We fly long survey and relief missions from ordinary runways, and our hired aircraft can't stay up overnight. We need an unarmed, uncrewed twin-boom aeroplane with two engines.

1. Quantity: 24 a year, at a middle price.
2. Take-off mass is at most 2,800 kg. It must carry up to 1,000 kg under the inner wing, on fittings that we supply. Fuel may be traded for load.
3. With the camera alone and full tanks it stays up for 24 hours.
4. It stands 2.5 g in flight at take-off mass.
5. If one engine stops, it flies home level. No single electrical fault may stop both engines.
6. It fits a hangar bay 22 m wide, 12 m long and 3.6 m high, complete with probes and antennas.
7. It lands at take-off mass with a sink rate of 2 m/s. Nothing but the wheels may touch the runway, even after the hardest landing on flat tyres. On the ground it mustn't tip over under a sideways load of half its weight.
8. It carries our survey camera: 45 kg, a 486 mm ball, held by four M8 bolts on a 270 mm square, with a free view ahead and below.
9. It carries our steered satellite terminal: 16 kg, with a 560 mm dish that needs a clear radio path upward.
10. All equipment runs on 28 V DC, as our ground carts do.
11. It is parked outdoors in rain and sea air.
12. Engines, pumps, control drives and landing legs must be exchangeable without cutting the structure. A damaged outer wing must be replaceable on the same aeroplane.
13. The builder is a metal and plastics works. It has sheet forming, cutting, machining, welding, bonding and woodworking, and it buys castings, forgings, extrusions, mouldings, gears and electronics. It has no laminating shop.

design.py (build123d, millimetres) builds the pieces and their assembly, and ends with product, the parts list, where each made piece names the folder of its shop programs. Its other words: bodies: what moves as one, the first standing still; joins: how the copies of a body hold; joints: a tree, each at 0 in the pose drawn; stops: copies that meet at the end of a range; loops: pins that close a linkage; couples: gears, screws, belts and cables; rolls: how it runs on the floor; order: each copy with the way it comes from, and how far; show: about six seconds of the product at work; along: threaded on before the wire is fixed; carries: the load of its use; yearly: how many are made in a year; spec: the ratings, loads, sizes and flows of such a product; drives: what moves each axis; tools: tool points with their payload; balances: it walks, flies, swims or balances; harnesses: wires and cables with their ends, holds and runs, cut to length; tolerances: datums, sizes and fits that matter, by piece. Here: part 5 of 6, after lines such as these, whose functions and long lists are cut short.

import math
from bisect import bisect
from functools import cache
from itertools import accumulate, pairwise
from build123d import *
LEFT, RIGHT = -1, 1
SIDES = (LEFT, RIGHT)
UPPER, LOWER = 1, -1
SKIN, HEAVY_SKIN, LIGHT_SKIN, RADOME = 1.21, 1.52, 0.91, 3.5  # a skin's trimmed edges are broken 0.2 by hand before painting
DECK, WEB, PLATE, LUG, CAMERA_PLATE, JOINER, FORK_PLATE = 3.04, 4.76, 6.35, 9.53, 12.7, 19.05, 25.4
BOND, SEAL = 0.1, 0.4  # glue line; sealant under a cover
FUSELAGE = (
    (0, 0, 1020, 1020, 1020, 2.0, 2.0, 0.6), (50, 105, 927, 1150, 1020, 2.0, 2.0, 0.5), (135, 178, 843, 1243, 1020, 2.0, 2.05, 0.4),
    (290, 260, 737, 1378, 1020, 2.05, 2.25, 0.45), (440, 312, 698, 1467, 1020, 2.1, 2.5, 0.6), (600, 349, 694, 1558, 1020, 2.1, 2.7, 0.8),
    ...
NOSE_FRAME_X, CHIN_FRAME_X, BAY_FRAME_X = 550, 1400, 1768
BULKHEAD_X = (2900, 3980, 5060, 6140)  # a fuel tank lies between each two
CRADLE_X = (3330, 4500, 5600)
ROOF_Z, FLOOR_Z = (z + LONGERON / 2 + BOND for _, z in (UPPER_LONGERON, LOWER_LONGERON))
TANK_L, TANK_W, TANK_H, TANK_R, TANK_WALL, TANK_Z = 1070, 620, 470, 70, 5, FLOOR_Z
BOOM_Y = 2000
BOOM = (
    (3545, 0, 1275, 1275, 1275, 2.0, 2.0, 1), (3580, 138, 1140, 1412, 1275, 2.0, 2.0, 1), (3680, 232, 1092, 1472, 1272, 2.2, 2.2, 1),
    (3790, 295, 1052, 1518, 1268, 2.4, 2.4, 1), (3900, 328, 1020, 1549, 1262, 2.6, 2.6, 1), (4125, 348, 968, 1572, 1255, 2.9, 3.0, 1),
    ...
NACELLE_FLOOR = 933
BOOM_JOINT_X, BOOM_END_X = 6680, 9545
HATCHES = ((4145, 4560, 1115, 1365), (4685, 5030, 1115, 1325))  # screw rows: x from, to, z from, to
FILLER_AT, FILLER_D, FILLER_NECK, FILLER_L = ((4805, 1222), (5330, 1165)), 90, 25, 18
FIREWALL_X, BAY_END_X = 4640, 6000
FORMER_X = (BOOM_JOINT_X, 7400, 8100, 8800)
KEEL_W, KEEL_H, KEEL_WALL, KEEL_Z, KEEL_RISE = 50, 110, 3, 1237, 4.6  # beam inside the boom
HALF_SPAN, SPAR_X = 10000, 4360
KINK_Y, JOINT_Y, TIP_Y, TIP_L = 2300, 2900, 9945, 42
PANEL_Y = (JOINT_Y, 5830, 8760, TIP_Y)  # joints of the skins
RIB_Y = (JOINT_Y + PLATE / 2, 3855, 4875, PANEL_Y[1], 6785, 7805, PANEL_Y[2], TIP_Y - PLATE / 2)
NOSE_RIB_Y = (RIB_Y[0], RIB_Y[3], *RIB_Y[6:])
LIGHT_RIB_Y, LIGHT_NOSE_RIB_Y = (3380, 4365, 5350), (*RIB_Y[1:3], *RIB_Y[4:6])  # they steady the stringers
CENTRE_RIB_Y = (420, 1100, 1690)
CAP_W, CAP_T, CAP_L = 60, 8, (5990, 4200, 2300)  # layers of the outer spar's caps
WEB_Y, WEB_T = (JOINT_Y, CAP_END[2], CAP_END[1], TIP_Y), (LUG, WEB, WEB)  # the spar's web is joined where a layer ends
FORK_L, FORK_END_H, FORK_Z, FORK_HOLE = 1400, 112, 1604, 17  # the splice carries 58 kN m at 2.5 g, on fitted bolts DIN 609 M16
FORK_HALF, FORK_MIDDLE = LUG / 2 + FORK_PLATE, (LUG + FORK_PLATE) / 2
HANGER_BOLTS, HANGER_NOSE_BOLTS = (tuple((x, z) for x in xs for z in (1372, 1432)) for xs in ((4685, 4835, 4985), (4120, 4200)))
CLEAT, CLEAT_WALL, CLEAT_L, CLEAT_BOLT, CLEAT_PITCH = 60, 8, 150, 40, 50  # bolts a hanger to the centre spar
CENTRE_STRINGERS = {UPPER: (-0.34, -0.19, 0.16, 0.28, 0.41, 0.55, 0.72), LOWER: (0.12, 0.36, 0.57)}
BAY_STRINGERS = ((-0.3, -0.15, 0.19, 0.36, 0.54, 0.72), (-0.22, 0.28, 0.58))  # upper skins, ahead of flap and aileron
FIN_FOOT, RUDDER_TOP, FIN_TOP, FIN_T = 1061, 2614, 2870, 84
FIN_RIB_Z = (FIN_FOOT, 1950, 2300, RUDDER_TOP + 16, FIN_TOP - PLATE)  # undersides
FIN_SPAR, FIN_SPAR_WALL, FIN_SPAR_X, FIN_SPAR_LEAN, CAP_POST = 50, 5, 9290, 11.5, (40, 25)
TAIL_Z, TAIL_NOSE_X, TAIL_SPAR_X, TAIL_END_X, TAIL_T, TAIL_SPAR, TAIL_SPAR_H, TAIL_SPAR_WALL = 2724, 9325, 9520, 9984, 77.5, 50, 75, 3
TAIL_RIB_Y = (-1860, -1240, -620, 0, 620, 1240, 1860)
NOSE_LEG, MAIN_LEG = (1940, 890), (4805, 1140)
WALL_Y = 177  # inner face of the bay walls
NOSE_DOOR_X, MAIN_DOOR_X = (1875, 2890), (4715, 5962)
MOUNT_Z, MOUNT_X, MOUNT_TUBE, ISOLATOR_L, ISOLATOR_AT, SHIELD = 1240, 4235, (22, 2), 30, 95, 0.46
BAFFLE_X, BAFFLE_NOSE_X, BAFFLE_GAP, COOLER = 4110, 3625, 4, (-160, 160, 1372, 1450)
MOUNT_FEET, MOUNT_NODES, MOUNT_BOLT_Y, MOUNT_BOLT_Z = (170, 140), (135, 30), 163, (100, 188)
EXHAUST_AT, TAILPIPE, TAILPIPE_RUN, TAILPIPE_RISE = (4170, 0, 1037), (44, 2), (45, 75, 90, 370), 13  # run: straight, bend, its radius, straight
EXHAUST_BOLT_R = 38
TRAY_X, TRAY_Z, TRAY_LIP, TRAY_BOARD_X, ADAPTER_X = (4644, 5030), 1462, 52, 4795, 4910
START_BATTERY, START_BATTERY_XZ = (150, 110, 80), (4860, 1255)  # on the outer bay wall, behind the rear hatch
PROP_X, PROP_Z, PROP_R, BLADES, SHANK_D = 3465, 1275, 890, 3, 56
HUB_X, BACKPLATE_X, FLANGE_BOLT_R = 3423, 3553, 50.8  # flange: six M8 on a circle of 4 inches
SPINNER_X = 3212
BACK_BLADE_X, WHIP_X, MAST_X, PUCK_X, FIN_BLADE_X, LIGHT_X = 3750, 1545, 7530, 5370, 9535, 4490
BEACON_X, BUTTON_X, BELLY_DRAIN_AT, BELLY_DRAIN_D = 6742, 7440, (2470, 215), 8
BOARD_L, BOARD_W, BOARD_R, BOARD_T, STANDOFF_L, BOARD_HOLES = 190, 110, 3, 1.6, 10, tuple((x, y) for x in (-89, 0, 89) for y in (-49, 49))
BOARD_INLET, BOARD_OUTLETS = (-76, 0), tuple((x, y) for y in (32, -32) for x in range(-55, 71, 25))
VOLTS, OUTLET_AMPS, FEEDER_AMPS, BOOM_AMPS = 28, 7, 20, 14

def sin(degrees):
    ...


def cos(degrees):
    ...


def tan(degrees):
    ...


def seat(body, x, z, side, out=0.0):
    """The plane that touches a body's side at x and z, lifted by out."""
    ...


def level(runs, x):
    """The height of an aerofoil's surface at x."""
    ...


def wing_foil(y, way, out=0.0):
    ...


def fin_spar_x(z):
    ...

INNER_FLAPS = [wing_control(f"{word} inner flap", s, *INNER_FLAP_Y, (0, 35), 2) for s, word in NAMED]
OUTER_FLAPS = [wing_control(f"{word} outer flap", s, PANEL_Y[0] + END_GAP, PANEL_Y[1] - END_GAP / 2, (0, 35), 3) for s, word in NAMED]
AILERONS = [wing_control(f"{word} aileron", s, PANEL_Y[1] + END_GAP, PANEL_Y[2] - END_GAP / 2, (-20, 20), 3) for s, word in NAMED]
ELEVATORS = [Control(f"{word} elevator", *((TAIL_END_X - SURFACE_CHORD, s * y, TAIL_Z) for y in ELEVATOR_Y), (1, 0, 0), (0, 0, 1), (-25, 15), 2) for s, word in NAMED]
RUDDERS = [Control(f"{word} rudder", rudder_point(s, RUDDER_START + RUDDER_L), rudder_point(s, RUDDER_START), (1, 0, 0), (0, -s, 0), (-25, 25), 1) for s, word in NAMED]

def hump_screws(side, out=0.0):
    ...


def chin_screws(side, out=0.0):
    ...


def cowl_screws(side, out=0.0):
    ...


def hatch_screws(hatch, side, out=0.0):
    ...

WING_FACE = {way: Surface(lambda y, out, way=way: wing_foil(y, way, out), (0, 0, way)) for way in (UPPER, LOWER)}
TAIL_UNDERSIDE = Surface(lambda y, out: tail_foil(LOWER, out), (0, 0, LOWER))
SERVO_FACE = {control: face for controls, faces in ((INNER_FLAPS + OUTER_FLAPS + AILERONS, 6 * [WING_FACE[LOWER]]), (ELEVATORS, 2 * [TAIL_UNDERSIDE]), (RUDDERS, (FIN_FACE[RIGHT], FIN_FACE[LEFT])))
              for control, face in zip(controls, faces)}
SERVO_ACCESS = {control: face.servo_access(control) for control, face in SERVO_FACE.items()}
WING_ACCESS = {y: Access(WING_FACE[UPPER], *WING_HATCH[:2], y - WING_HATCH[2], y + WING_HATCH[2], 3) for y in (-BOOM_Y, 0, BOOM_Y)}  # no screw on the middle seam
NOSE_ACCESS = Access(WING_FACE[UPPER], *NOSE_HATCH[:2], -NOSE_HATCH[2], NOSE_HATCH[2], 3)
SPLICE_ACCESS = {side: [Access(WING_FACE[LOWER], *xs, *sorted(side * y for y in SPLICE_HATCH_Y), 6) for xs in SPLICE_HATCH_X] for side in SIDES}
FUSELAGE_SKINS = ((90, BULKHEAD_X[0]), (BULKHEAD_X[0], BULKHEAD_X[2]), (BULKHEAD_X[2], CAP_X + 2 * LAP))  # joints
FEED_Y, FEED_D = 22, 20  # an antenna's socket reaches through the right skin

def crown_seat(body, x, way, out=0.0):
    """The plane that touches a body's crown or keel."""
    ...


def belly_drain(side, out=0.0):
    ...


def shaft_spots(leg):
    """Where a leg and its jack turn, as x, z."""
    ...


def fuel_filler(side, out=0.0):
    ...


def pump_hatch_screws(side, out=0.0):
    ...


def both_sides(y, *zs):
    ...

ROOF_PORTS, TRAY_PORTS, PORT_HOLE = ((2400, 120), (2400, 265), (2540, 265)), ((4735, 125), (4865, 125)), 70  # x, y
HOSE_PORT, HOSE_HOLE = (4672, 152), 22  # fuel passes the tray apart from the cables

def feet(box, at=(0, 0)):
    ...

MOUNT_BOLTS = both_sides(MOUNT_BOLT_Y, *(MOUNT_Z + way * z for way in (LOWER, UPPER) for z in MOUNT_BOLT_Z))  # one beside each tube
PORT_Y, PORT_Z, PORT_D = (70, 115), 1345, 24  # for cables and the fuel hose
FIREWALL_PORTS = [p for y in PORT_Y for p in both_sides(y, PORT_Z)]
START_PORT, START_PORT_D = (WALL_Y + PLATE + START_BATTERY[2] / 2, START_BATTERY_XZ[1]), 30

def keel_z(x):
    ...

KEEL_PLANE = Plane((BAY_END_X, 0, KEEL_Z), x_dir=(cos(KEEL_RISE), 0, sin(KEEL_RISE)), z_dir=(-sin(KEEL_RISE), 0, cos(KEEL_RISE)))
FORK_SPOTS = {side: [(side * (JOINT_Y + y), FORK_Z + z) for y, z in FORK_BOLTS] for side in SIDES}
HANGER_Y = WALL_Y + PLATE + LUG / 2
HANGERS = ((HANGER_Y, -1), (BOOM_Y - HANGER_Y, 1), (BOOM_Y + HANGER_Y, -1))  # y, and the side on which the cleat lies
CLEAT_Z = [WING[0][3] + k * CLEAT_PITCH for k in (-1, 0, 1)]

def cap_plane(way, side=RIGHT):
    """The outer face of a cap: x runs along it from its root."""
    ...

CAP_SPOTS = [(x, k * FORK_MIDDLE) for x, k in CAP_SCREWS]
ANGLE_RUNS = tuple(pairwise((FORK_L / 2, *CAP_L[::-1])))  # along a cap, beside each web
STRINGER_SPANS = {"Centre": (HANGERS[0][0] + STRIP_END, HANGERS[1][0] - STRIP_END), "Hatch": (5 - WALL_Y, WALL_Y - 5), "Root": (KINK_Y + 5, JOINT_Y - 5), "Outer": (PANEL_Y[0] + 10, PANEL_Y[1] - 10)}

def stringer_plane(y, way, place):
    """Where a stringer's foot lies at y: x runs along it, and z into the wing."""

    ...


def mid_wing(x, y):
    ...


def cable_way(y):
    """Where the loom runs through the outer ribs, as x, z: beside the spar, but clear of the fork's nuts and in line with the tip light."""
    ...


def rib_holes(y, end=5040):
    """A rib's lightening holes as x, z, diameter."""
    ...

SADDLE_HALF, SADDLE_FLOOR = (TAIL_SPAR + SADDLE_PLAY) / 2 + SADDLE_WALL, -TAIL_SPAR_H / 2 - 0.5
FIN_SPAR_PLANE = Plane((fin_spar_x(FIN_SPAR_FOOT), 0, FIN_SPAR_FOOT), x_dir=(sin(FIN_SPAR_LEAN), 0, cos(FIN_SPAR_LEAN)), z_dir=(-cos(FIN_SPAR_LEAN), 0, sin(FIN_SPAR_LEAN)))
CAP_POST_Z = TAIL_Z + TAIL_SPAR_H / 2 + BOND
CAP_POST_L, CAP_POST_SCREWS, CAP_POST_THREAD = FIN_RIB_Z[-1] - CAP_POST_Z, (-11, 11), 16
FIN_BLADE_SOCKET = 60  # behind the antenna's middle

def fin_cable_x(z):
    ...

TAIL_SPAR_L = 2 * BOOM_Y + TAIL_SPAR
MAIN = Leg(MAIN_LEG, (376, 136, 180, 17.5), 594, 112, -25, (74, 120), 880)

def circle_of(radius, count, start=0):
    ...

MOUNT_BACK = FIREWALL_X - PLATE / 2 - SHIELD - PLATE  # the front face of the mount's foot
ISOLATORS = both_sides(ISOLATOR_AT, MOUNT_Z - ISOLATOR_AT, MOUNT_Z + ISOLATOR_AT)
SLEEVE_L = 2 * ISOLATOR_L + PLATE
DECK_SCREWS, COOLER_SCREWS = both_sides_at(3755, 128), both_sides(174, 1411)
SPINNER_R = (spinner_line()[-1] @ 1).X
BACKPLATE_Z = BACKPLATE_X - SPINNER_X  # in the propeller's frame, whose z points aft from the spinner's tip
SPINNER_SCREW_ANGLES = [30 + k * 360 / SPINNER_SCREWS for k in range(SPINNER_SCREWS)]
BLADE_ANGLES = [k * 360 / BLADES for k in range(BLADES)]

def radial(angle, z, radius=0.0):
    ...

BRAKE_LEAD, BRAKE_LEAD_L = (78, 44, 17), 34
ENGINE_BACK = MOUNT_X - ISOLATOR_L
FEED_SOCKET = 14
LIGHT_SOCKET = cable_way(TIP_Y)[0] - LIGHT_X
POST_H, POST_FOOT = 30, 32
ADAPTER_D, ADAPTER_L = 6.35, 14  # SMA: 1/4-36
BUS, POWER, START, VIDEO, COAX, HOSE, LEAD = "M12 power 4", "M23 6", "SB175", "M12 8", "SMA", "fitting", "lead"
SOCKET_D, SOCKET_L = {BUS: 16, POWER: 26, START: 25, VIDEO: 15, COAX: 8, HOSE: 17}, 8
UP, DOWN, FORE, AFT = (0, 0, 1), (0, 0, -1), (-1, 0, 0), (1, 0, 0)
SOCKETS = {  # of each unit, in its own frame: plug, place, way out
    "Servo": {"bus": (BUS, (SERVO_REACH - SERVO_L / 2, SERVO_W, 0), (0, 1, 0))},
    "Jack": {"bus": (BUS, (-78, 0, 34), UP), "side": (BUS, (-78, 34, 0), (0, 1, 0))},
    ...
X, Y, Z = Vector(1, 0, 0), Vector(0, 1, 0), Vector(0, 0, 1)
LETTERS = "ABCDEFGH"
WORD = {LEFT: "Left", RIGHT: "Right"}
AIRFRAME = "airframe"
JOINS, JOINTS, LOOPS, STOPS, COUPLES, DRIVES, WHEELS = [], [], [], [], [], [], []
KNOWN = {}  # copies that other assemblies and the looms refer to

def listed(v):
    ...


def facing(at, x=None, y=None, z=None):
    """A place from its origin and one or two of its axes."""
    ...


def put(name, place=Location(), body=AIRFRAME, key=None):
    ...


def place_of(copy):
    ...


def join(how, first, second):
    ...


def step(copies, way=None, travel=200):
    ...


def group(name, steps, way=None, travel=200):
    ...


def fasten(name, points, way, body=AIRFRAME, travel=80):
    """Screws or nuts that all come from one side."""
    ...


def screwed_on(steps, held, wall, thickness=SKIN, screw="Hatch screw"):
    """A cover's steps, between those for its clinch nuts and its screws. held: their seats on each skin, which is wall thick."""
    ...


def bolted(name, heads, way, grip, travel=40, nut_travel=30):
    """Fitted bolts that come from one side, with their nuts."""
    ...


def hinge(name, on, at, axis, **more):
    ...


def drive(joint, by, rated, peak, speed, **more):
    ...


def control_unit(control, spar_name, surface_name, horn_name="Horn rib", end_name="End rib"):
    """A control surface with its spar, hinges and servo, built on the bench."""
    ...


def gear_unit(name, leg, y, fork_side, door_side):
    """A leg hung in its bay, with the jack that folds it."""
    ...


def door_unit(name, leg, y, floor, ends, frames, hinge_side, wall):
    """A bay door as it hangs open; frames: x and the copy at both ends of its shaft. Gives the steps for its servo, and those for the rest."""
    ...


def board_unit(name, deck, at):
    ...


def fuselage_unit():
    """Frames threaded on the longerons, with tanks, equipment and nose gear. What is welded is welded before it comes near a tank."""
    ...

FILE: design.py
def engine_unit(name, y):
    """Welded mount and engine, built on the bench."""
    foot, ring = put("Mount foot", Pos(MOUNT_BACK, y)), put("Mount ring", Pos(MOUNT_X, y))
    steps = step(foot)
    for order in (1, -1):
        for i, j in both_sides(1, -1, 1):
            node, end = (Vector(x, y + i * p[::order][0], MOUNT_Z + j * p[::order][1]) for x, p in ((MOUNT_X + PLATE, MOUNT_NODES), (MOUNT_BACK, MOUNT_FEET)))
            way = (end - node).normalized()
            tube = put("Mount tube", facing(node, x=way, z=(way * way.X - X).normalized()))
            join("weld", tube, [foot, ring])
            steps += step(tube, -X, 60)
    stack = lambda piece, x, way=X: fasten(piece, [Vector(x, y + a, z) for a, z in ISOLATORS], way, travel=100 if piece.startswith("Bolt") else 70)
    steps += step(ring, -X, 60) + stack("Isolator", MOUNT_X, -X) + stack("Isolator", MOUNT_X + PLATE) + stack("Isolator sleeve", ENGINE_BACK)
    engine, flange = put("Engine", Pos(0, y), key=f"{name} engine"), put("Engine flange", facing((SPINNER_X, y, PROP_Z), x=Z, z=X), f"{name} propeller")
    hinge(f"{name} propeller", AIRFRAME, (PROP_X, y, PROP_Z), X)
    drive(f"{name} propeller", [engine, flange], 400, 440, 2400 * 6)
    pipe = put("Tailpipe", facing(Vector(EXHAUST_AT) + Y * y, x=X, y=Vector(0, -math.copysign(cos(TAILPIPE_RISE), y), sin(TAILPIPE_RISE))))
    outlet_, diagonal = Vector(EXHAUST_AT) + Y * y, Vector(0, math.copysign(1, y), 1).normalized()
    collar_ = put("Tailpipe flange", facing(outlet_, x=diagonal, z=X))
    join("weld", pipe, collar_)
    steps += step([engine, flange], -X, 100) + stack("Isolator washer", ENGINE_BACK + SLEEVE_L) + stack("Bolt M10x90", ENGINE_BACK + SLEEVE_L + DECK)
    steps += [{"group": f"{name} tailpipe", "steps": step(pipe) + step(collar_, -X, 20)}, {"put": [f"@{name} tailpipe"], "path": [listed(X * 5), listed(Z * -200)]}]
    for k in SIDES:
        steps += [{"put": [put("Screw M8x20", facing(outlet_ + X * PLATE + diagonal * k * EXHAUST_BOLT_R, z=X))], "path": [listed(X * 22), listed((Y * math.copysign(250, y)) if k > 0 else Z * -150)]}]
    steps += step(put("Air baffle", Pos(0, y)), Z, 300)
    return (steps + fasten("Screw M6x12", [Vector(x, y + a, MOUNT_Z + SKIN) for x, a in DECK_SCREWS], Z, travel=20)
            + fasten("Screw M6x12", [Vector(BAFFLE_X - SKIN, y + a, z) for a, z in COOLER_SCREWS], -X, travel=20))


def propeller_unit(name, y):
    body, axis = f"{name} propeller", Plane((SPINNER_X, y, PROP_Z), x_dir=Z, z_dir=X)
    hub, blades = put("Propeller hub", axis, body), []
    for k, angle in enumerate(BLADE_ANGLES):
        root, blade = Plane(Location(axis) * Location(radial(angle, PROP_X - SPINNER_X))), f"{name} pitch" + f" {k + 1}" * (k > 0)
        blades.append(put("Blade", root, blade))
        hinge(blade, body, root.origin, -root.z_dir, **({} if k else {"range": [0, 75]}))
        COUPLES.extend([{"follows": blade, "drive": f"{name} pitch", "ratio": 1, "between": [blades[k], blades[0]], "unit": True}] * (k > 0))
    drive(f"{name} pitch", [hub, blades[0]], 60, 90, 10, brake=True)
    steps = step(put("Backplate", axis.offset(BACKPLATE_Z), body), -X, 40) + step([hub, *blades], -X, 60)
    steps += fasten("Screw M8x150", [axis.from_local_coords((*p, HUB_X - SPINNER_X)) for p in circle_of(FLANGE_BOLT_R, 6, 30)], -X, body, 170) + step(put("Spinner", axis, body), -X, 380)
    for angle in SPINNER_SCREW_ANGLES:
        seat_ = Plane(Location(axis) * Location(radial(angle, BACKPLATE_Z + LUG / 2, SPINNER_R)))
        steps += step(put("Panel screw", seat_, body), seat_.z_dir, 20)
    return steps


def tail_side(side, face):
    """The skins of a boom and its fin that look toward one side."""
    origin = Pos(0, side * BOOM_Y)
    boom, fin = put(f"{WORD[face]} boom skin", origin, key=(side, face, "boom")), put(f"{WORD[side]} fin {'outer' if face == side else 'inner'} skin", origin, key=(side, face, "fin"))
    join("glue", boom, [KNOWN[side, f"Former {k}"] for k in "ABCD"])
    join("glue", fin, [*(KNOWN[side, f"Fin rib {k}"] for k in "ABCD"), KNOWN[f"{RUDDERS[side > 0].name} spar"]])
    if face == side:
        join("glue", boom, KNOWN[side, -side, "boom"])
        join("glue", fin, KNOWN[side, -side, "fin"])
    return step(boom, Y * face, 300) + step(fin, Y * face, 100)


def boom_unit(side):
    """The frame of a boom with its fin, main gear and engine."""
    name, y = WORD[side].lower(), side * BOOM_Y
    member = lambda piece, x=0, z=0: put(piece, Pos(x, y, z), key=(side, piece))
    front, shield = (put(piece, facing((x, y, 0), x=X * -side, z=Z), key=(side, piece)) for piece, x in (("Firewall", FIREWALL_X), ("Fire shield", FIREWALL_X - (PLATE + SHIELD) / 2)))
    back, roof, tray, saddle_ = member("Bay end former", BAY_END_X), member("Fire roof"), member("Board tray"), member("Tail saddle", TAIL_SPAR_X, TAIL_Z)
    walls = [put("Main bay wall", Pos(0, y + s * (WALL_Y + PLATE / 2)), key=(side, s, "wall")) for s in SIDES]
    keel, post = (put(piece, Pos(0, y) * Location(plane), key=(side, piece)) for piece, plane in (("Boom keel", KEEL_PLANE), ("Fin spar", FIN_SPAR_PLANE)))
    formers = [member(f"Former {LETTERS[k]}", x) for k, x in enumerate(FORMER_X)]
    ribs = [member(f"Fin rib {LETTERS[k]}", 0, z) for k, z in enumerate(FIN_RIB_Z[:4])]
    steps = step(front) + step(walls, X, 100) + step(back, X, 50) + step(keel, KEEL_PLANE.x_dir, 60)
    for former_, x in zip(formers, FORMER_X):
        steps += step(former_, KEEL_PLANE.x_dir, BOOM_END_X - x + 60)
    steps += step(post, Z, 60)
    for rib, z in zip(ribs[1:], FIN_RIB_Z[1:]):
        steps += step(rib, FIN_SPAR_PLANE.x_dir, TAIL_Z - z + 30)
    rudder = RUDDERS[side > 0]
    steps += step(saddle_, Z, 30) + group(f"{name} fire shield", step(shield) + step(roof, -X, 30), -X, 30)
    steps += group(rudder.name, control_unit(rudder, "Rudder spar", "Rudder tube", "Rudder horn rib", "Rudder foot rib"), rudder.plane.x_dir, 400) + step(ribs[0], -X, 60)
    join("weld", walls, [front, back])
    join("weld", keel, [back, post, KNOWN[f"{rudder.name} spar"]])
    join("glue", keel, formers)
    join("weld", post, [*ribs[1:], saddle_])
    join("weld", roof, shield)
    join("weld", KNOWN[f"{rudder.name} spar"], ribs)
    join("glue", tray, walls)
    steps += sum(door_unit(name, MAIN, y, NACELLE_FLOOR, MAIN_DOOR_X, ((FIREWALL_X, front), (BAY_END_X, back)), -side, KNOWN[side, -side, "wall"]), []) + gear_unit(name, MAIN, y, side, -side)
    grommets = [put("Grommet", facing((FIREWALL_X - SHIELD / 2, y + a, z), z=X)) for a, z in FIREWALL_PORTS]
    grommets.append(put("Large grommet", facing((FIREWALL_X - SHIELD / 2, y + side * START_PORT[0], START_PORT[1]), z=X)))
    battery = put("Start battery", facing((START_BATTERY_XZ[0], y + side * (WALL_Y + PLATE), START_BATTERY_XZ[1]), x=X, z=Y * side), key=(side, "battery"))
    steps += step(battery, Y * side, 100) + fasten("Screw M5x16", [(x, y + side * WALL_Y, z) for x, z in feet(START_BATTERY, START_BATTERY_XZ)], Y * -side, travel=25)
    steps += step(grommets, X, 15) + group(f"{name} engine", engine_unit(name, y), -X, 200)
    steps += fasten("Bolt M10x30", [Vector(MOUNT_BACK, y + a, z) for a, z in MOUNT_BOLTS], -X, travel=40) + fasten("Nut M10", [Vector(FIREWALL_X + PLATE / 2, y + a, z) for a, z in MOUNT_BOLTS], X, travel=30)
    adapter = step(put("Coax adapter", Pos(ADAPTER_X, y, TRAY_Z + HEAVY_SKIN), key=(side, "adapter")), Z, 20) + fasten("Adapter nut", [(ADAPTER_X, y, TRAY_Z)], -Z, travel=20)
    return steps + group(f"{name} tray", step(tray) + adapter + board_unit(name, tray, (TRAY_BOARD_X, y, TRAY_Z)), Z, 150) + tail_side(side, -side)


def outer_spar(side):
    """Webs, fork plates, caps and angles, spliced to the centre spar."""
    out = Y * side
    webs = KNOWN[side, "webs"] = [put(f"Spar web {LETTERS[k]}", facing(X * SPAR_X, y=out, z=Z)) for k in range(3)]
    forks = KNOWN[side, "forks"] = {k: put(f"Fork plate {'A' if k == side else 'B'}", facing(X * (SPAR_X + k * FORK_MIDDLE), y=out, z=Z)) for k in SIDES}
    join("weld", webs[1], [webs[0], webs[2]])
    steps = [one for web in webs for one in step(web, out, 60)] + step(forks[-1], -X, 80) + step(forks[1], X, 80)
    steps += bolted("Fitted bolt M16x85", [Vector(SPAR_X - FORK_HALF, *p) for p in FORK_SPOTS[side]], -X, 2 * FORK_HALF, 100)
    for way in (LOWER, UPPER):
        plane = cap_plane(way, side)
        under = lambda layers: plane.offset(-layers * (CAP_T + BOND))
        caps = [put(f"Spar cap {LETTERS[layer]}", under(layer)) for layer in range(3)]
        KNOWN[side, way, "cap"] = caps[0]
        join("glue", caps[1], [caps[0], caps[2]])
        join("glue", caps[2], forks.values())
        steps += [one for cap in caps[::-1] for one in step(cap, plane.z_dir, 60)]
        steps += fasten("Cap screw", [plane.from_local_coords((*spot, -0.1)) for spot in CAP_SPOTS], plane.z_dir, travel=55)
        for k, (web, cap) in enumerate(zip(webs, caps[::-1])):
            heel = under(3 - k).from_local_coords((sum(ANGLE_RUNS[k]) / 2, 0)) - X * (WEB_T[k] / 2 + BOND)
            angle = put(f"Spar angle {LETTERS[k]}", facing(heel, y=-X, z=-plane.z_dir))
            join("glue", cap, web)
            join("glue", angle, [cap, web])
            steps += step(angle, -X, 40)
    return steps


def hanger_unit(side, y, way):
    """A hanger with its strips, cleated to the centre spar. Gives it, and its steps."""
    toward = Y * side * way
    hanger = put("Hanger" if y > HANGER_Y else "Fuselage hanger", Pos(0, side * y))
    steps = step(hanger)
    for face, word in ((LOWER, "Lower"), (UPPER, "Upper")):
        strip = put(f"{word} hanger strip", Pos(Y * side * y - toward * (LUG + JOINER) / 2))
        KNOWN.setdefault((side, face, "strips"), []).append(strip)
        join("weld", strip, hanger)
        steps += step(strip, -toward, 30)
    heels = [Vector(SPAR_X + LUG / 2, side * y, z) + toward * LUG / 2 for z in CLEAT_Z]
    steps = group(f"hanger at {side * y:.0f}", steps, X, 380) + step(put("Hanger cleat", facing(heels[1], y=X, z=toward)), X, 80)
    for along, across_ in ((X, toward), (toward, X)):
        steps += bolted("Fitted bolt M10x32", [p + along * CLEAT_WALL + across_ * CLEAT_BOLT for p in heels], along, CLEAT_WALL + LUG)
    return hanger, steps


def wing_half(side, spar):
    """Outer spar, ribs, flaps and aileron of one side, on the centre spar."""
    steps, webs = outer_spar(side), KNOWN[side, "webs"]
    hangers, hung = zip(*(hanger_unit(side, *hanger) for hanger in HANGERS))
    centre = [put("Centre rib", Pos(0, side * y)) for y in CENTRE_RIB_Y]
    centre_noses = [put("Centre nose rib", Pos(0, side * y)) for y in (*CENTRE_RIB_Y, *(y for y, _ in HANGERS))]
    outer, noses = ({y: put(f"{name} {LETTERS[k]}", Pos(0, side * y)) for name, ys in kinds for k, y in enumerate(ys)}
                    for kinds in ((("Wing rib", RIB_Y), ("Light rib", LIGHT_RIB_Y)), (("Nose rib", NOSE_RIB_Y), ("Light nose rib", LIGHT_NOSE_RIB_Y))))
    in_bay = lambda ribs, k: [copy for y, copy in ribs.items() if PANEL_Y[k] <= y <= PANEL_Y[k + 1]]
    join("glue", spar, [*centre, *hangers, *centre_noses])
    for face, ribs in zip(SIDES, (noses, outer)):
        for y, copy in ribs.items():
            join("glue", copy, webs[bisect(WEB_Y, y) - 1] if y > JOINT_Y + FORK_L / 2 else KNOWN[side, "forks"][face])
    steps += sum(hung, []) + step([*centre, *outer.values()], X, 380) + step([*centre_noses, *noses.values()], -X, 80)
    closers = []
    for control, names, ribs, ends in ((INNER_FLAPS[side > 0], ("Inner flap spar", "Inner flap"), centre, (0, 1)), (OUTER_FLAPS[side > 0], ("Outer rear spar", "Outer surface"), in_bay(outer, 0), (0,)),
                                       (AILERONS[side > 0], ("Outer rear spar", "Outer surface"), in_bay(outer, 1), (1,))):
        steps += group(control.name, control_unit(control, *names), control.plane.x_dir, 200)
        join("glue", KNOWN[f"{control.name} spar"], ribs)
        closers += [put("Closing rib", control.place(0, control.length + CLOSING_GAP if end else -CLOSING_GAP)) for end in ends]
        join("glue", closers[-len(ends):], KNOWN[f"{control.name} spar"])
    tip = put(f"{WORD[side]} wing tip")
    join("glue", tip, [outer[RIB_Y[-1]], noses[RIB_Y[-1]]])
    join("weld", KNOWN[f"{INNER_FLAPS[side > 0].name} spar"], hangers)
    KNOWN[side, "bays"] = ([*centre, *hangers, *centre_noses], *(in_bay(outer, k) + in_bay(noses, k) for k in range(3)))
    return steps + step(closers, X, 220) + step(tip, Y * side, 60)


CLOSING_GAP = 8


def stringers(side, way, bay):
    """Those that are bonded into one skin on the bench."""
    middle = lambda kind: sum(STRINGER_SPANS[kind]) / 2
    if bay:
        rows = [("Outer", sum(PANEL_Y[bay - 1:bay + 1]) / 2, places) for places in BAY_STRINGERS[bay - 1:bay] if way > 0]
    else:
        rows = [("Centre", middle("Centre"), CENTRE_STRINGERS[way])]
        if way > 0:
            rows += [("Root", middle("Root"), CENTRE_STRINGERS[way]), *(("Hatch", y, CENTRE_STRINGERS[way][2:4]) for y in (BOOM_Y, 0)[:1 + (side < 0)])]
    return [put(f"{kind} stringer", stringer_plane(side * y, way, place)) for kind, y, places in rows for place in places]


def wing_skins(way):
    steps = []
    for side in SIDES:
        rear = [KNOWN[f"{controls[side > 0].name} spar"] for controls in (INNER_FLAPS, OUTER_FLAPS, AILERONS)]
        spars = [[CENTRE_SPAR, rear[0], *KNOWN[side, way, "strips"]], *([KNOWN[side, way, "cap"], spar] for spar in rear[1:]), []]
        for number, (bay, ribs, spars_) in enumerate(zip(("centre", "flap bay", "aileron bay", "tip bay"), KNOWN[side, "bays"], spars)):
            skin, bars = put(f"{WORD[side]} {'upper' if way > 0 else 'lower'} {bay} skin", key=(side, way, number)), stringers(side, way, number)
            join("glue", skin, [rib for rib in ribs if way > 0 or "Fuselage" not in rib] + spars_ + bars + [KNOWN[side, LOWER, number]] * (way > 0))
            steps += group(skin[:-2].lower(), step(skin) + step(bars, Z * -way, 40), Z * way, 300) if bars else step(skin, Z * way, 300)
    return steps


def hanger_bolts(y, spots=HANGER_BOLTS):
    return [one for side in SIDES for one in bolted("Fitted bolt M10x32", [Vector(x, y + side * WALL_Y, z) for x, z in spots], Y * -side, PLATE + LUG, nut_travel=350)]


def tailplane_unit():
    spar = put("Tailplane spar", facing((TAIL_SPAR_X, -TAIL_SPAR_L / 2, TAIL_Z), x=Y, z=Z))
    ribs, noses = ([put(name, Pos(0, y)) for y in TAIL_RIB_Y] for name in ("Tailplane rib", "Tailplane nose rib"))
    posts = [put("Cap post", Pos(TAIL_SPAR_X, side * BOOM_Y, CAP_POST_Z)) for side in SIDES]
    join("weld", spar, posts)
    join("glue", spar, ribs + noses)
    steps = step(spar) + step(posts, Z, 30) + step(ribs, X, 60) + step(noses, -X, 60)
    for elevator, half in zip(ELEVATORS, (ribs[:4], ribs[3:])):
        steps += group(elevator.name, control_unit(elevator, "Elevator spar", "Elevator"), X, 200)
        join("glue", KNOWN[f"{elevator.name} spar"], half)
    return group("tailplane", steps, Z, 200) + bolted("Fitted bolt M10x80", [Vector(TAIL_SPAR_X + SADDLE_HALF, side * BOOM_Y, TAIL_Z) for side in SIDES], X, 2 * SADDLE_HALF, 90)


def bonded(name, place, to, way, key=None):
    copy = put(name, place, key=key)
    join("glue", copy, to)
    return step(copy, way, 60)


def tip_light(side):
    place = facing((LIGHT_X, side * (TIP_Y + TIP_L + 2 * BOND), cable_way(TIP_Y)[1]), x=X, z=Y * side)
    return bonded("Tip light", place, f"{WORD[side]} wing tip-1", Y * side, (side, "light"))

def boom_skins(side):
    """Skins, covers and fittings of one boom and its fin."""
    word, origin = WORD[side], Pos(0, side * BOOM_Y)
    parts = lambda *names: [KNOWN[side, n] for n in names]
    moved = lambda seats: [Plane(origin * Location(s)) for s in seats]
    steps, nacelle, caps = tail_side(side, side), [], []
    for s, face in ((side, "outer"), (-side, "inner")):
        nacelle.append(put(f"{word} nacelle {face} skin", origin, key=(side, s, "nacelle")))
        caps.append(put(f"{word} fin {face} cap", origin))
        join("glue", nacelle[-1], [*parts("Firewall", "Fire roof", "Bay end former", "Former A"), KNOWN[side, s, "wall"], KNOWN[side, s, "boom"]])
        steps += step(nacelle[-1], Y * s, 400)
    join("glue", *nacelle)
    top = put("Fin rib E", origin * Pos(0, 0, FIN_RIB_Z[-1]))
    join("glue", top, caps)
    steps += group(f"{word.lower()} fin cap", step(top) + step(caps[0], Y * side, 60) + step(caps[1], Y * -side, 60), Z, 250)
    steps += fasten("Fin cap screw", [(TAIL_SPAR_X + x, side * BOOM_Y, FIN_TOP - 0.08) for x in CAP_POST_SCREWS], Z, travel=30)
    steps += bonded("Fin antenna", origin * Pos(FIN_BLADE_X, 0, FIN_TOP + BOND), top, Z, (side, "antenna"))
    button, = moved([crown_seat(BOOM, BUTTON_X, UPPER, BOND / 4)])
    steps += bonded("Diverter button", button, [KNOWN[side, s, "boom"] for s in SIDES], button.z_dir)
    puck, = moved([crown_seat(BOOM, PUCK_X, UPPER, BOND)])
    steps += bonded("GNSS antenna", puck, nacelle, puck.z_dir, (side, "gnss"))
    for number, end in enumerate(("front", "rear")):
        lid = put(f"{word} {end} hatch", origin)
        steps += screwed_on(step(lid, Y * side, 60), {nacelle[0]: moved(hatch_screws(HATCHES[number], side))}, HEAVY_SKIN)
    for at, out, to in zip(FILLER_AT, (SEAL + SKIN, 0), (lid, nacelle[0])):
        cap, = moved([seat(BOOM, *at, side, out + BOND)])
        steps += bonded("Service door", cap, to, cap.z_dir)
    steps += screwed_on(step(put(f"{word} cowling", origin), -X, 400), {KNOWN[side, s, "nacelle"]: moved(cowl_screws(s)) for s in SIDES}, HEAVY_SKIN)
    return steps + propeller_unit(word.lower(), side * BOOM_Y)


def tail_skins():
    steps = []
    for side, ribs in zip(SIDES, (range(1, 5), range(4, 8))):
        for way, word in ((LOWER, "lower"), (UPPER, "upper")):
            skin = put(f"{WORD[side]} {word} tail skin")
            join("glue", skin, ["Tailplane spar-1", *(f"Tailplane {rib}-{k}" for k in ribs for rib in ("rib", "nose rib")), KNOWN[f"{ELEVATORS[side > 0].name} spar"]] + [f"{WORD[side]} lower tail skin-1"] * (way > 0))
            steps += step(skin, Z, 100) if way > 0 else [{"put": [skin], "path": [[-20, 0, -60], [0, -90 * side, 0], [0, 0, -300]]}]
    return steps


def fuselage_skins():
    steps, skins = [], {}
    for part, frames in (("aft", ("Bulkhead C", "Cradle C", "Bulkhead D", "Tail frame A", "Tail frame B")), ("mid", ("Bulkhead A", "Cradle A", "Bulkhead B", "Cradle B", "Bulkhead C")),
                         ("nose", ("Chin frame", "Bay frame", "Bulkhead A"))):
        for side in SIDES:
            skin = put(f"{WORD[side]} {part} skin")
            skins.setdefault(part, []).append(skin)
            join("glue", skin, [f"{name}-1" for name in frames])
            steps += [{"put": [skin], "path": [listed(X * 220), listed(Y * side * 500)]}] if part == "aft" else step(skin, Y * side, 500)
        join("glue", *skins[part])
    for skin, side in zip(skins["nose"], SIDES):
        join("glue", skin, KNOWN[side, "Nose bay wall"])
    join("weld", skins["nose"], "Nose frame-1")
    for name, x, way, part in (("Back antenna", BACK_BLADE_X, UPPER, "mid"), ("Whip antenna", WHIP_X, LOWER, "nose"), ("Beacon", BEACON_X, UPPER, "aft"), ("Drain mast", MAST_X, LOWER, "aft")):
        steps += bonded(name, top := crown_seat(FUSELAGE, x, way, BOND / 4), skins[part], top.z_dir)
    filler, = fuel_filler(RIGHT, BOND / 4)
    steps += bonded("Service cap", filler, skins["aft"][1], filler.z_dir, "filler") + bonded("Tail cap", Location(), skins["aft"], X)
    drain, = belly_drain(LEFT, BOND / 4)
    steps += bonded("Belly drain", drain, skins["nose"][0], drain.z_dir)
    for skin, side in zip(skins["nose"], SIDES):
        steps += screwed_on(step(put(f"{WORD[side]} chin cover"), Y * side, 500), {skin: chin_screws(side)}, HEAVY_SKIN)
    fronts, rears = ([put(f"{WORD[side]} {name}") for side in SIDES] for name in ("hump cover", "rear hump cover"))
    for pair in (fronts, rears, *zip(fronts, rears)):
        join("glue", *pair)
    radome = step(fronts[0]) + step(fronts[1], Y, 60) + step(rears[0], X, 60) + step(rears[1], (X + Y).normalized(), 80)
    held = {skins[part][side > 0]: [s for s in hump_screws(side) if x0 < s.origin.X < x1] for part, (x0, x1) in zip(("nose", "mid"), FUSELAGE_SKINS) for side in SIDES}
    steps += screwed_on(group("radome", radome, Z, 700), held, HEAVY_SKIN, RADOME, "Panel screw")
    return steps + screwed_on(step(put("Pump hatch"), Z, 40), {skin: pump_hatch_screws(side) for skin, side in zip(skins["aft"], SIDES)}, HEAVY_SKIN)


def service_covers():
    """Hatches over servos, boards, bolts and pumps, and the plugs of the holes for keys and shafts."""
    moved = lambda seats, y: [Plane(Pos(0, y) * Location(s)) for s in seats]

    def close(name, access, shift=0, y=0):
        held = {}
        for seat_ in moved(access.screws(), y):
            side = RIGHT if seat_.origin.Y > 0 else LEFT
            if access.surface in WING_FACE.values():
                skin = KNOWN[side, access.surface.way.Z, bisect(PANEL_Y, abs(seat_.origin.Y))]
            else:
                skin = f"{WORD[side]} lower tail skin-1" if access.surface is TAIL_UNDERSIDE else KNOWN[side, -side, "fin"]
            held.setdefault(skin, []).append(seat_)
        return screwed_on(step(put(name, Pos(0, shift + y)), access.surface.way, 40), held, SKIN if access.surface in WING_FACE.values() else LIGHT_SKIN)

    steps = close("Wing nose hatch", NOSE_ACCESS)
    for y, access in WING_ACCESS.items():
        steps += close("Wing hatch", access, y)
    for side in SIDES:
        for end, access in zip(("front", "rear"), SPLICE_ACCESS[side]):
            steps += close(f"{WORD[side]} {end} splice hatch", access)
    for control, access in SERVO_ACCESS.items():
        y = control.plane.origin.Y if control in RUDDERS else 0
        shared = next((pair for pair in (INNER_FLAPS, ELEVATORS) if control in pair), None)
        name, shift = (control.name.split(" ", 1)[1], access.box[2] - SERVO_ACCESS[shared[0]].box[2]) if shared else (control.name, 0)
        steps += close(f"{name.capitalize()} hatch", access, shift, y)
        for hole in moved(SERVO_FACE[control].key_holes(control), y):
            steps += step(put("Blanking plug", hole.offset(BOND)), hole.z_dir, 15)
    plugs = ("Shaft plug", "Deep shaft plug")
    for body, leg, y, side, names in ((FUSELAGE, NOSE_LEG, 0, RIGHT, plugs[::-1]), *((BOOM, MAIN_LEG, s * BOOM_Y, -s, plugs) for s in SIDES)):
        for name, hole in zip(names, moved([seat(body, *spot, side, BOND) for spot in shaft_spots(leg)], y)):
            steps += step(put(name, hole), hole.z_dir, 15)
    return steps


CENTRE_SPAR = put("Centre spar")
ORDER = step(CENTRE_SPAR) + wing_half(LEFT, CENTRE_SPAR) + wing_half(RIGHT, CENTRE_SPAR) + wing_skins(LOWER)
ORDER += group("fuselage", fuselage_unit(), -Z, 500) + hanger_bolts(0, HANGER_NOSE_BOLTS) + hanger_bolts(0)
for boom_side in SIDES:
    ORDER += group(f"{WORD[boom_side].lower()} boom", boom_unit(boom_side), -Z, 400) + hanger_bolts(boom_side * BOOM_Y)
ORDER += tailplane_unit()
SKIN_STEPS = tip_light(LEFT) + tip_light(RIGHT) + wing_skins(UPPER) + boom_skins(LEFT) + boom_skins(RIGHT) + tail_skins() + fuselage_skins() + service_covers()


# ---------------------------------------------------------------- looms and fuel hoses
# Supply: 28 V. Two generators (28 A each) and two batteries (26 V, 40 Ah) feed the power unit, whose two buses back each other up. It feeds the
# satellite terminal (8 A), the probe's heater (3 A), two nose boards (20 A each) and each boom's board (14 A; 26 A for the second in which all
# its servos pull at once), each through a slow fuse. The mean load is 50 A.
# Each engine starts from a battery of its own behind its firewall (150 A for ten seconds), and charges it through the same cable.
# The master switch in the nose bay works two separate circuits, each with a cable and master contactors of its own. Each cuts one engine's
# ignition, one half of the feed pump, and the drives and pumps on the same boards; together they cut all.
# Every servo, jack, motor and pump has its driver and encoder built in, and takes 28 V and the CAN pair (125 kbit/s) from
# an outlet of a zone board, fused at 7 A. Pictures go by Ethernet from the camera to the right radio, and on to the satellite terminal.
# Either nose board alone keeps a computer, a radio and one half of the feed pump at work, and so both engines.
# Nose board (9 A, and 15 A while the gear moves): left computer and radio, navigation unit, feed pump, front pump, steering motor, nose jack, door servo.
# Standby board (14 A): right computer and radio, the feed pump's second half, rear pump, camera and beacon.
# Each boom's board: inner flap, outer flap, aileron, elevator, rudder and door servos, jack, leg box with brake and
# weight-on-wheels sensor, engine control with ignition cut and fuel valve, propeller pitch, tip light and GNSS receiver.
# An outer wing's loom unplugs there, and is drawn out with the wing.

BUS_CABLE, FLEX_CABLE, FEEDER = ("4x1 screened cable", 7.5), ("4x1 screened robot cable", 7.5), ("4x2.5 screened cable", 10.1)  # name, diameter
NOSE_FEEDER = ("4x3.3 screened cable", 11.2)  # 12 AWG
POWER_CABLE, BRAKE_CABLE, COAX_CABLE, FUEL_HOSE = ("4x4 cable", 11.5), ("2x0.5 robot cable", 4.8), ("coax RG400", 5), ("fuel hose 10x6", 10)
START_CABLE, VIDEO_CABLE, FILLER_HOSE = ("2x16 cable", 17.2), ("Cat6 cable", 6.5), ("fuel hose of bore 12", 16)
PLUG_REACH = {BUS: 46, POWER: 64, START: 55, VIDEO: 40, COAX: 14, HOSE: 0, LEAD: 0}
OUTLET_REACH, INLET_REACH, ANGLED_REACH, SLACK = 22, 30, (20, 28), 1.005
SERVO_AMPS, JACK_AMPS = 4.2, 5.6  # at their rated load and speed
KEYED = {"keyed": "numbered sleeve"}
LOOMS = []


class Stop:
    """An end or a hold of a loom. at: where the cable leaves it; way: the cable's direction there."""

    def __init__(self, at, way, words, net="+28V", spare=0):
        self.at, self.way, self.words, self.net, self.spare = Vector(at), Vector(way), words, net, spare

    def hold(self, radius):
        return {**self.words, "at": listed(self.at), "along": listed(self.way)}


def follow(steps, copy, more):
    """Puts more steps right after the one that puts a copy."""
    for k, one in enumerate(steps):
        if copy in one.get("put", ()):
            steps[k + 1:k + 1] = more
        follow(one.get("steps", []), copy, more)


class Post(Stop):
    """A cable tie on a standoff that is bonded to a copy; after: the step at which both go on, if no hand gets there later."""

    def __init__(self, on, foot, up, way, after=None):
        self.foot, self.up = Vector(foot) + up * BOND / 2, up
        post = put("Loom post", facing(self.foot, x=way, z=up))
        super().__init__(self.foot, way, {"tie": post, "after": post})
        join("glue", post, on)
        follow(ORDER, after, step(post, up, 10)) if after else ORDER.extend(step(post, up, 10))

    def hold(self, radius):
        self.at = self.foot + self.up * (POST_H + radius + 0.3)
        return super().hold(radius)


def plug(copy, by, at, out, exit_way=None, spare=0, **more):
    """An end at a point of a unit's own frame."""
    place = place_of(copy)
    turn = lambda way: place.from_local_coords(way) - place.origin
    at, out = place.from_local_coords(at), turn(out)
    words = {"on": copy, "by": by, "at": listed(at), "out": listed(out), **({} if by in (HOSE, LEAD) else KEYED), **more}
    if exit_way is None:
        return Stop(at + out * PLUG_REACH[by], out, words, spare=spare)
    return Stop(at + out * ANGLED_REACH[0] + turn(exit_way) * ANGLED_REACH[1], turn(exit_way), {**words, "exit": listed(turn(exit_way))}, spare=spare)


def socket(copy, name="bus", **more):
    by, at, out = SOCKETS[copy.rsplit("-", 1)[0]][name]
    return plug(copy, more.pop("by", by), Vector(at) + Vector(out) * SOCKET_L, out, **more)


def feed(copy, by, x, y, **more):
    """The socket under an antenna or a light, which is plugged while it is held off the skin."""
    return plug(copy, by, (x, y, -FEED_SOCKET), DOWN, spare=45, **more)


def outlet(board, side, column):
    number = column + (len(BOARD_OUTLETS) // 2 if side < 0 else 0)
    return Stop(place_of(board).from_local_coords((*BOARD_OUTLETS[number], BOARD_T + OUTLET_REACH)), Z, {"board": board, "ref": f"J{number + 2}", **KEYED}, f"OUT{number + 1}")


def inlet(board):
    return Stop(place_of(board).from_local_coords((*BOARD_INLET, BOARD_T + INLET_REACH)), Z, {"board": board, "ref": "J1"})


def breakout(at, way):
    return Stop(at, way, {})


class Loom:
    """Cables that share their way. Each is given as its ends, with the holds and the points between them."""

    def __init__(self, name, after=None):
        self.name, self.after, self.cables = name, after, []
        LOOMS.append(self)

    def cable(self, kind, amps, *way):
        self.cables.append((*kind, amps, way))
        return self

    def harness(self):
        ends = {stop: f"e{k + 1}" for k, stop in enumerate(way[end] for *_, way in self.cables for end in (0, -1))}
        holds, runs = {}, {}
        for _, d, _, way in self.cables:
            marks = [k for k, item in enumerate(way) if isinstance(item, Stop)]
            for k in marks[1:-1]:
                holds.setdefault(way[k], []).append(d)
            for a, b in pairwise(marks):
                runs.setdefault((way[a], way[b]), []).append(way[a + 1:b])
        keys = {**ends, **{stop: f"h{k + 1}" for k, stop in enumerate(holds)}}
        return {"name": self.name, "after": self.after or LAST_BEFORE_SKINS, "ends": {key: stop.words for stop, key in ends.items()},
                "holds": {keys[stop]: stop.hold(math.hypot(*ds) * (0.6 if len(ds) > 1 else 0.5)) for stop, ds in holds.items()},
                "runs": [{"via": [keys[a], *self.stretch(a, vias[0], b, ends), keys[b]], **({"cover": "ties"} if vias[1:] else {})} for (a, b), vias in runs.items()],
                "cables": [{"kind": kind, "d": d, "from": keys[way[0]], "to": keys[way[-1]], **self.cores(kind, amps, way[0].net)} for kind, d, amps, way in self.cables]}

    @staticmethod
    def stretch(a, via, b, ends):
        """The free length between two stops, and the points that lead it."""
        points = [a.at, *map(Vector, via), b.at]
        leaving = [stop.way * (1 if stop in ends or stop.way.dot(toward - stop.at) > 0 else -1) for stop, toward in ((a, points[1]), (b, points[-2]))]
        chords = [q - p for p, q in pairwise(points)]
        tangents = [leaving[0], *(u / u.length ** 2 + v / v.length ** 2 for u, v in pairwise(chords)), -leaving[1]]
        arcs = sum(chord.length * (1 + sum(math.radians(chord.get_angle(t)) ** 2 for t in pair) / 12) for chord, pair in zip(chords, pairwise(tangents)))
        return [math.ceil(arcs * SLACK + b.spare), *map(listed, via)]

    @staticmethod
    def cores(kind, amps, net):
        supply, pair = [(net, "red", amps), ("GND", "black", amps)], [("CAN_L", "blue", 0.05), ("CAN_H", "white", 0.05)]
        cores = [(net, colour, amps / 2) for net, colour, _ in 2 * supply] if kind == POWER_CABLE[0] else supply + pair
        return {"cores": [[net, str(k + 1), str(k + 1), colour, load] for k, (net, colour, load) in enumerate(cores[:int(kind[0])])]} if kind[0].isdigit() else {}


def wing_post(side, x, y):
    """On the lower skin of the centre section."""
    foil = wing_foil(y, LOWER, -SKIN)
    up = Vector(level(foil, x - 1) - level(foil, x + 1), 0, 2).normalized()
    return Post(f"{WORD[side]} lower centre skin-1", (x, side * y, level(foil, x)), up, Y)


def tank_post(x, y):
    """Those under the wing's spar go on while the tank is on the bench."""
    number = bisect(BULKHEAD_X, x)
    tank = f"Fuel tank-{number}"
    return Post(tank, (x, y, TANK_Z + TANK_H), Z, X, tank if BULKHEAD_X[1] < x < CRADLE_X[1] else KNOWN["pump", number])


def pump(number, name="bus"):
    return socket(KNOWN["pump", number], name, after=KNOWN["pump", number])


def roof_post(x, y):
    return Post("Bay roof-1", (x, y, ROOF_Z + DECK), Z, X, "Bay roof-1")


def nose_wall_post(side, x, z, outside=False, way=X):
    return Post(KNOWN[side, "Nose bay wall"], (x, side * (WALL_Y + PLATE * outside), z), Y * side * (1 if outside else -1), way, "@nose bay")


def tank_lane(y, x0, x1):
    """Posts on the tanks between two stations."""
    return [tank_post(x, y) for x in TANK_POST_X if x0 < x < x1]


TANK_POST_X = (3030, 3450, 3850, 4110, 4420, 4900)
CENTRE_POST_Y = (320, 780, 1250, 1580)
WING_LANES = [x for x, _, _ in rib_holes(CENTRE_RIB_Y[0])]


def boom_looms(side):
    name, word, board = WORD[side].lower(), WORD[side], KNOWN[f"{WORD[side].lower()} board"]
    at = lambda x, out, z: Vector(x, side * (BOOM_Y + out), z)  # out: away from the fuselage
    near = lambda x, y, z: Vector(x, side * y, z)
    inner, outer = (lambda column, row=row: outlet(board, row * side, column) for row in (-1, 1))
    servo = lambda what, **more: socket(KNOWN[f"{name} {what} servo"], **more)
    wall_post = lambda out, x, z: Post(KNOWN[side, out * side, "wall"], at(x, out * WALL_Y, z), Y * -out * side, X, f"@{name} leg")
    on_bench = f"@{name} tray"  # what stays within the boom is wired before the boom meets the wing
    engine = lambda out, row, **more: socket(KNOWN[f"{name} engine"], (out * side, row), fitted_in_place=True, **more)
    port = lambda out: [at(FIREWALL_X + k * 12, out, PORT_Z) for k in (1, -1)]

    # Trunk: from the power unit and a radio, over the tanks and through the centre section
    trunk = Loom(f"{word} trunk")
    start, riser = breakout(near(1260, 200, 1105), near(0.7, 0.65, -0.3).normalized()), breakout(near(2560, 215, 1345), near(0.9, -0.3, 0.3).normalized())
    nose = [start, near(1330, 255, 1075), near(CHIN_FRAME_X, 280, 1035), near(BAY_FRAME_X, 265, 1030), nose_wall_post(side, 1900, 1060, True), nose_wall_post(side, 2235, 1085, True),
            near(2340, 250, 1110), near(2405, 265, 1180), near(2460, 255, 1280)]
    middle = [riser, near(2760, 138, 1372), *tank_lane(side * 120, 0, CRADLE_X[1]), near(4550, 112, 1372), near(4660, 85, 1440), near(4682, 95, 1520), near(4678, 188, 1560),
              *(wing_post(side, WING_LANES[1], y) for y in CENTRE_POST_Y)]
    radio, adapter = f"Radio-{1 + (side > 0)}", KNOWN[side, "adapter"]
    trunk.cable(FEEDER, BOOM_AMPS, socket("Power unit-1", ("feeder", side)), near(1195, 140, 1098), *nose, *middle, at(4680, -200, 1585), at(4700, -80, 1592), inlet(board))
    trunk.cable(POWER_CABLE, 28, socket("Power unit-1", ("generator", side)), near(1165, 135, 1115), *nose, *middle, at(4690, -205, 1565), at(4718, -135, 1535), at(4735, -115, 1465), at(4720, -85, 1375), *port(-PORT_Y[0]), at(4540, -85, 1318), at(4400, -185, 1250), engine(-1, "generator"))
    trunk.cable(COAX_CABLE, 0, socket(radio, side), near(2330, 225, 1265), near(2450, 215, 1320), *middle, at(4690, -200, 1605), at(4790, -80, 1620), at(4885, -15, 1575), plug(adapter, COAX, Z * ADAPTER_L, UP))
    if side < 0:
        trunk.cable(COAX_CABLE, 0, socket(radio, -side), near(2330, 305, 1262), near(2470, 290, 1320), *middle[:4], near(3640, 70, 1410), feed("Back antenna-1", COAX, 0, FEED_Y))

    # Boom: from the board to the bay, along the keel and up the fin
    boom = Loom(f"{word} boom loom", on_bench)
    keel = [Post(KNOWN[side, "Boom keel"], at(x, KEEL_W / 2, keel_z(x)), Y * side, KEEL_PLANE.x_dir, on_bench) for x in (6400, 6900, 7250, 7750, 8250, 8650, 9050)]
    fin = [Post(KNOWN[side, "Fin spar"], at(fin_spar_x(z), 0, z) - FIN_SPAR_PLANE.z_dir * FIN_SPAR / 2, -FIN_SPAR_PLANE.z_dir, FIN_SPAR_PLANE.x_dir, on_bench) for z in (1780, 2130, 2470)]
    bay = [breakout(at(TRAY_PORTS[1][0], -TRAY_PORTS[1][1], 1490), Z), at(4890, -132, 1420), wall_post(-1, 4990, 1400)]
    to_fin = [*bay, wall_post(-1, 5330, 1415), wall_post(-1, 5620, 1410), at(BAY_END_X, 60, 1385), *keel, at(9250, 52, 1530), at(9345, 34, 1578), at(9372, 6, 1635), *fin[:2]]
    top = at(fin_cable_x(FIN_RIB_Z[3]), 0, FIN_RIB_Z[3])
    tail = [Post("Tailplane spar-1", near(TAIL_SPAR_X + TAIL_SPAR / 2, y, TAIL_Z), X, Y) for y in (1720, 1380, 950, 500)]
    boom.cable(COAX_CABLE, 0, plug(adapter, COAX, Z * -ADAPTER_L, DOWN), at(4905, -35, 1395), at(4925, -110, 1390), *to_fin[2:], fin[2], top, feed(KNOWN[side, "antenna"], COAX, FIN_BLADE_SOCKET, 0))
    boom.cable(BUS_CABLE, SERVO_AMPS, inner(1), at(4815, -80, 1575), *to_fin, fin[2], top - Y * side * 6, at(9578, -42, 2712), at(9584, -110, TAIL_Z), *tail, servo("elevator", after=tail[-1].words["tie"]))
    boom.cable(BUS_CABLE, SERVO_AMPS, inner(2), at(4828, -80, 1562), *to_fin, at(fin_cable_x(FIN_RIB_Z[2]) + 8, 0, FIN_RIB_Z[2]), at(9575, 0, 2352), servo("rudder"))
    boom.cable(BUS_CABLE, 0.1, inner(3), at(4840, -80, 1552), *bay, at(5150, -70, 1432), feed(KNOWN[side, "gnss"], BUS, 0, FEED_Y, exit_way=-X))
    boom.cable(FLEX_CABLE, JACK_AMPS, inner(4), at(4852, -80, 1550), *bay, at(5130, -75, 1395), socket(KNOWN[f"{name} jack"], exit_way=-X, spare=30))
    boom.cable(BUS_CABLE, SERVO_AMPS, inner(5), at(4872, -80, 1550), *bay, at(5160, -140, 1370), at(5280, -145, 1250), at(5275, -140, 1130), servo("door"))

    Loom(f"{word} inner flap cable").cable(BUS_CABLE, SERVO_AMPS, inner(0), at(4752, -70, 1575), at(4795, -188, 1590), *(wing_post(side, WING_LANES[2], y) for y in (1580, 1250, 980)), servo("inner flap"))

    # Outer wing
    wing, fan = Loom(f"{word} wing loom"), breakout(at(WING_LANES[2], 170, 1572), Y)
    spar = lambda y: Post(KNOWN[side, "webs"][bay := bisect(WEB_Y, y) - 1], near(SPAR_X + WEB_T[bay] / 2, y, mid_wing(SPAR_X, y)), X, Vector(0, side, tan(DIHEDRAL)).normalized())
    way = lambda y: near(cable_way(y)[0], y, cable_way(y)[1])
    root = wing_post(side, WING_LANES[2], 2260)
    posts = [spar(y) for y in (3730, 4120, 4610, 5100, 5590, 6070, 6560, 7050, 7540, 8030, 8520, 9000, 9450)]
    out = [fan, root, near(4600, 2580, 1585), way(RIB_Y[0]), Post(KNOWN[side, "forks"][1], near(SPAR_X + FORK_HALF, 3250, FORK_Z), X, Y), *posts]
    wing.cable(BUS_CABLE, SERVO_AMPS, outer(4), at(4830, 70, 1555), fan, root, near(4730, 2600, 1578), near(4676, RIB_Y[0], 1588), near(4660, 3130, 1590), near(4740, 3225, 1586), servo("outer flap"))
    wing.cable(BUS_CABLE, SERVO_AMPS, outer(3), at(4812, 70, 1560), *out[:11], near(4470, 6190, 1660), near(4590, 6205, 1655), near(4665, 6130, 1648), servo("aileron"))
    wing.cable(BUS_CABLE, 0.7, outer(2), at(4792, 70, 1555), *out, feed(KNOWN[side, "light"], BUS, LIGHT_SOCKET, 0))

    # Engine control and propeller pitch; the pitch motor is fed on through a slip ring on the engine's nose
    Loom(f"{word} engine cable", on_bench).cable(BUS_CABLE, 3, outer(0), at(4728, 80, 1545), at(4715, 135, 1470), at(4700, 125, 1375), *port(PORT_Y[1]), engine(1, LOWER))
    Loom(f"{word} propeller cable", on_bench).cable(BUS_CABLE, 1, outer(1), at(4758, 80, 1548), at(4742, 120, 1470), at(4725, 88, 1375), *port(PORT_Y[0]), engine(1, UPPER))

    Loom(f"{word} start cable", on_bench).cable(START_CABLE, 10, socket(KNOWN[side, "battery"], "out"), *(at(FIREWALL_X + k * 12, *START_PORT) for k in (1, -1)), engine(1, "start"))

    # Leg: a loop behind the pivot, and a bow beside the torque links
    box, brake = KNOWN[f"{name} box"], KNOWN[f"{name} brake"]
    Loom(f"{word} leg cable", on_bench).cable(FLEX_CABLE, 2, outer(5), at(4868, 80, 1548), at(4870, 128, 1470), at(4930, 140, 1420), wall_post(1, 5125, 1425), at(5205, 143, 1368), wall_post(1, 5125, 1310),
                                              at(4985, 125, 1235), at(4915, 85, 1040), socket(box, side, exit_way=Z))
    lead = Vector(side * cos(30), sin(30), 0)
    Loom(f"{word} brake cable", on_bench).cable(BRAKE_CABLE, 2, plug(box, LEAD, (100, side * 12, -28), DOWN), at(4915, 50, 630), at(4950, 85, 480), at(4965, 75, 340),
                                      plug(brake, LEAD, Vector(side * BRAKE_LEAD[0], *BRAKE_LEAD[1:]) + lead * BRAKE_LEAD_L, lead))

    Loom(f"{word} fuel hose").cable(FUEL_HOSE, 0, pump(2, side), tank_post(4420, side * 25), near(4600, 22, 1375), near(4700, 20, 1460), near(4660, 40, 1570), near(4545, 110, 1590), near(4512, 200, 1560),
                                    *(wing_post(side, WING_LANES[0], y) for y in CENTRE_POST_Y), at(4520, -190, 1555), at(4585, -140, 1560), at(4655, -148, 1535), at(HOSE_PORT[0], -HOSE_PORT[1], TRAY_Z),
                                    at(4690, -145, 1410), at(4690, -125, 1362),
                                    *port(-PORT_Y[1]), at(4560, -120, 1305), at(4440, -185, 1232), at(4290, -258, 1236), engine(-1, "fuel"))
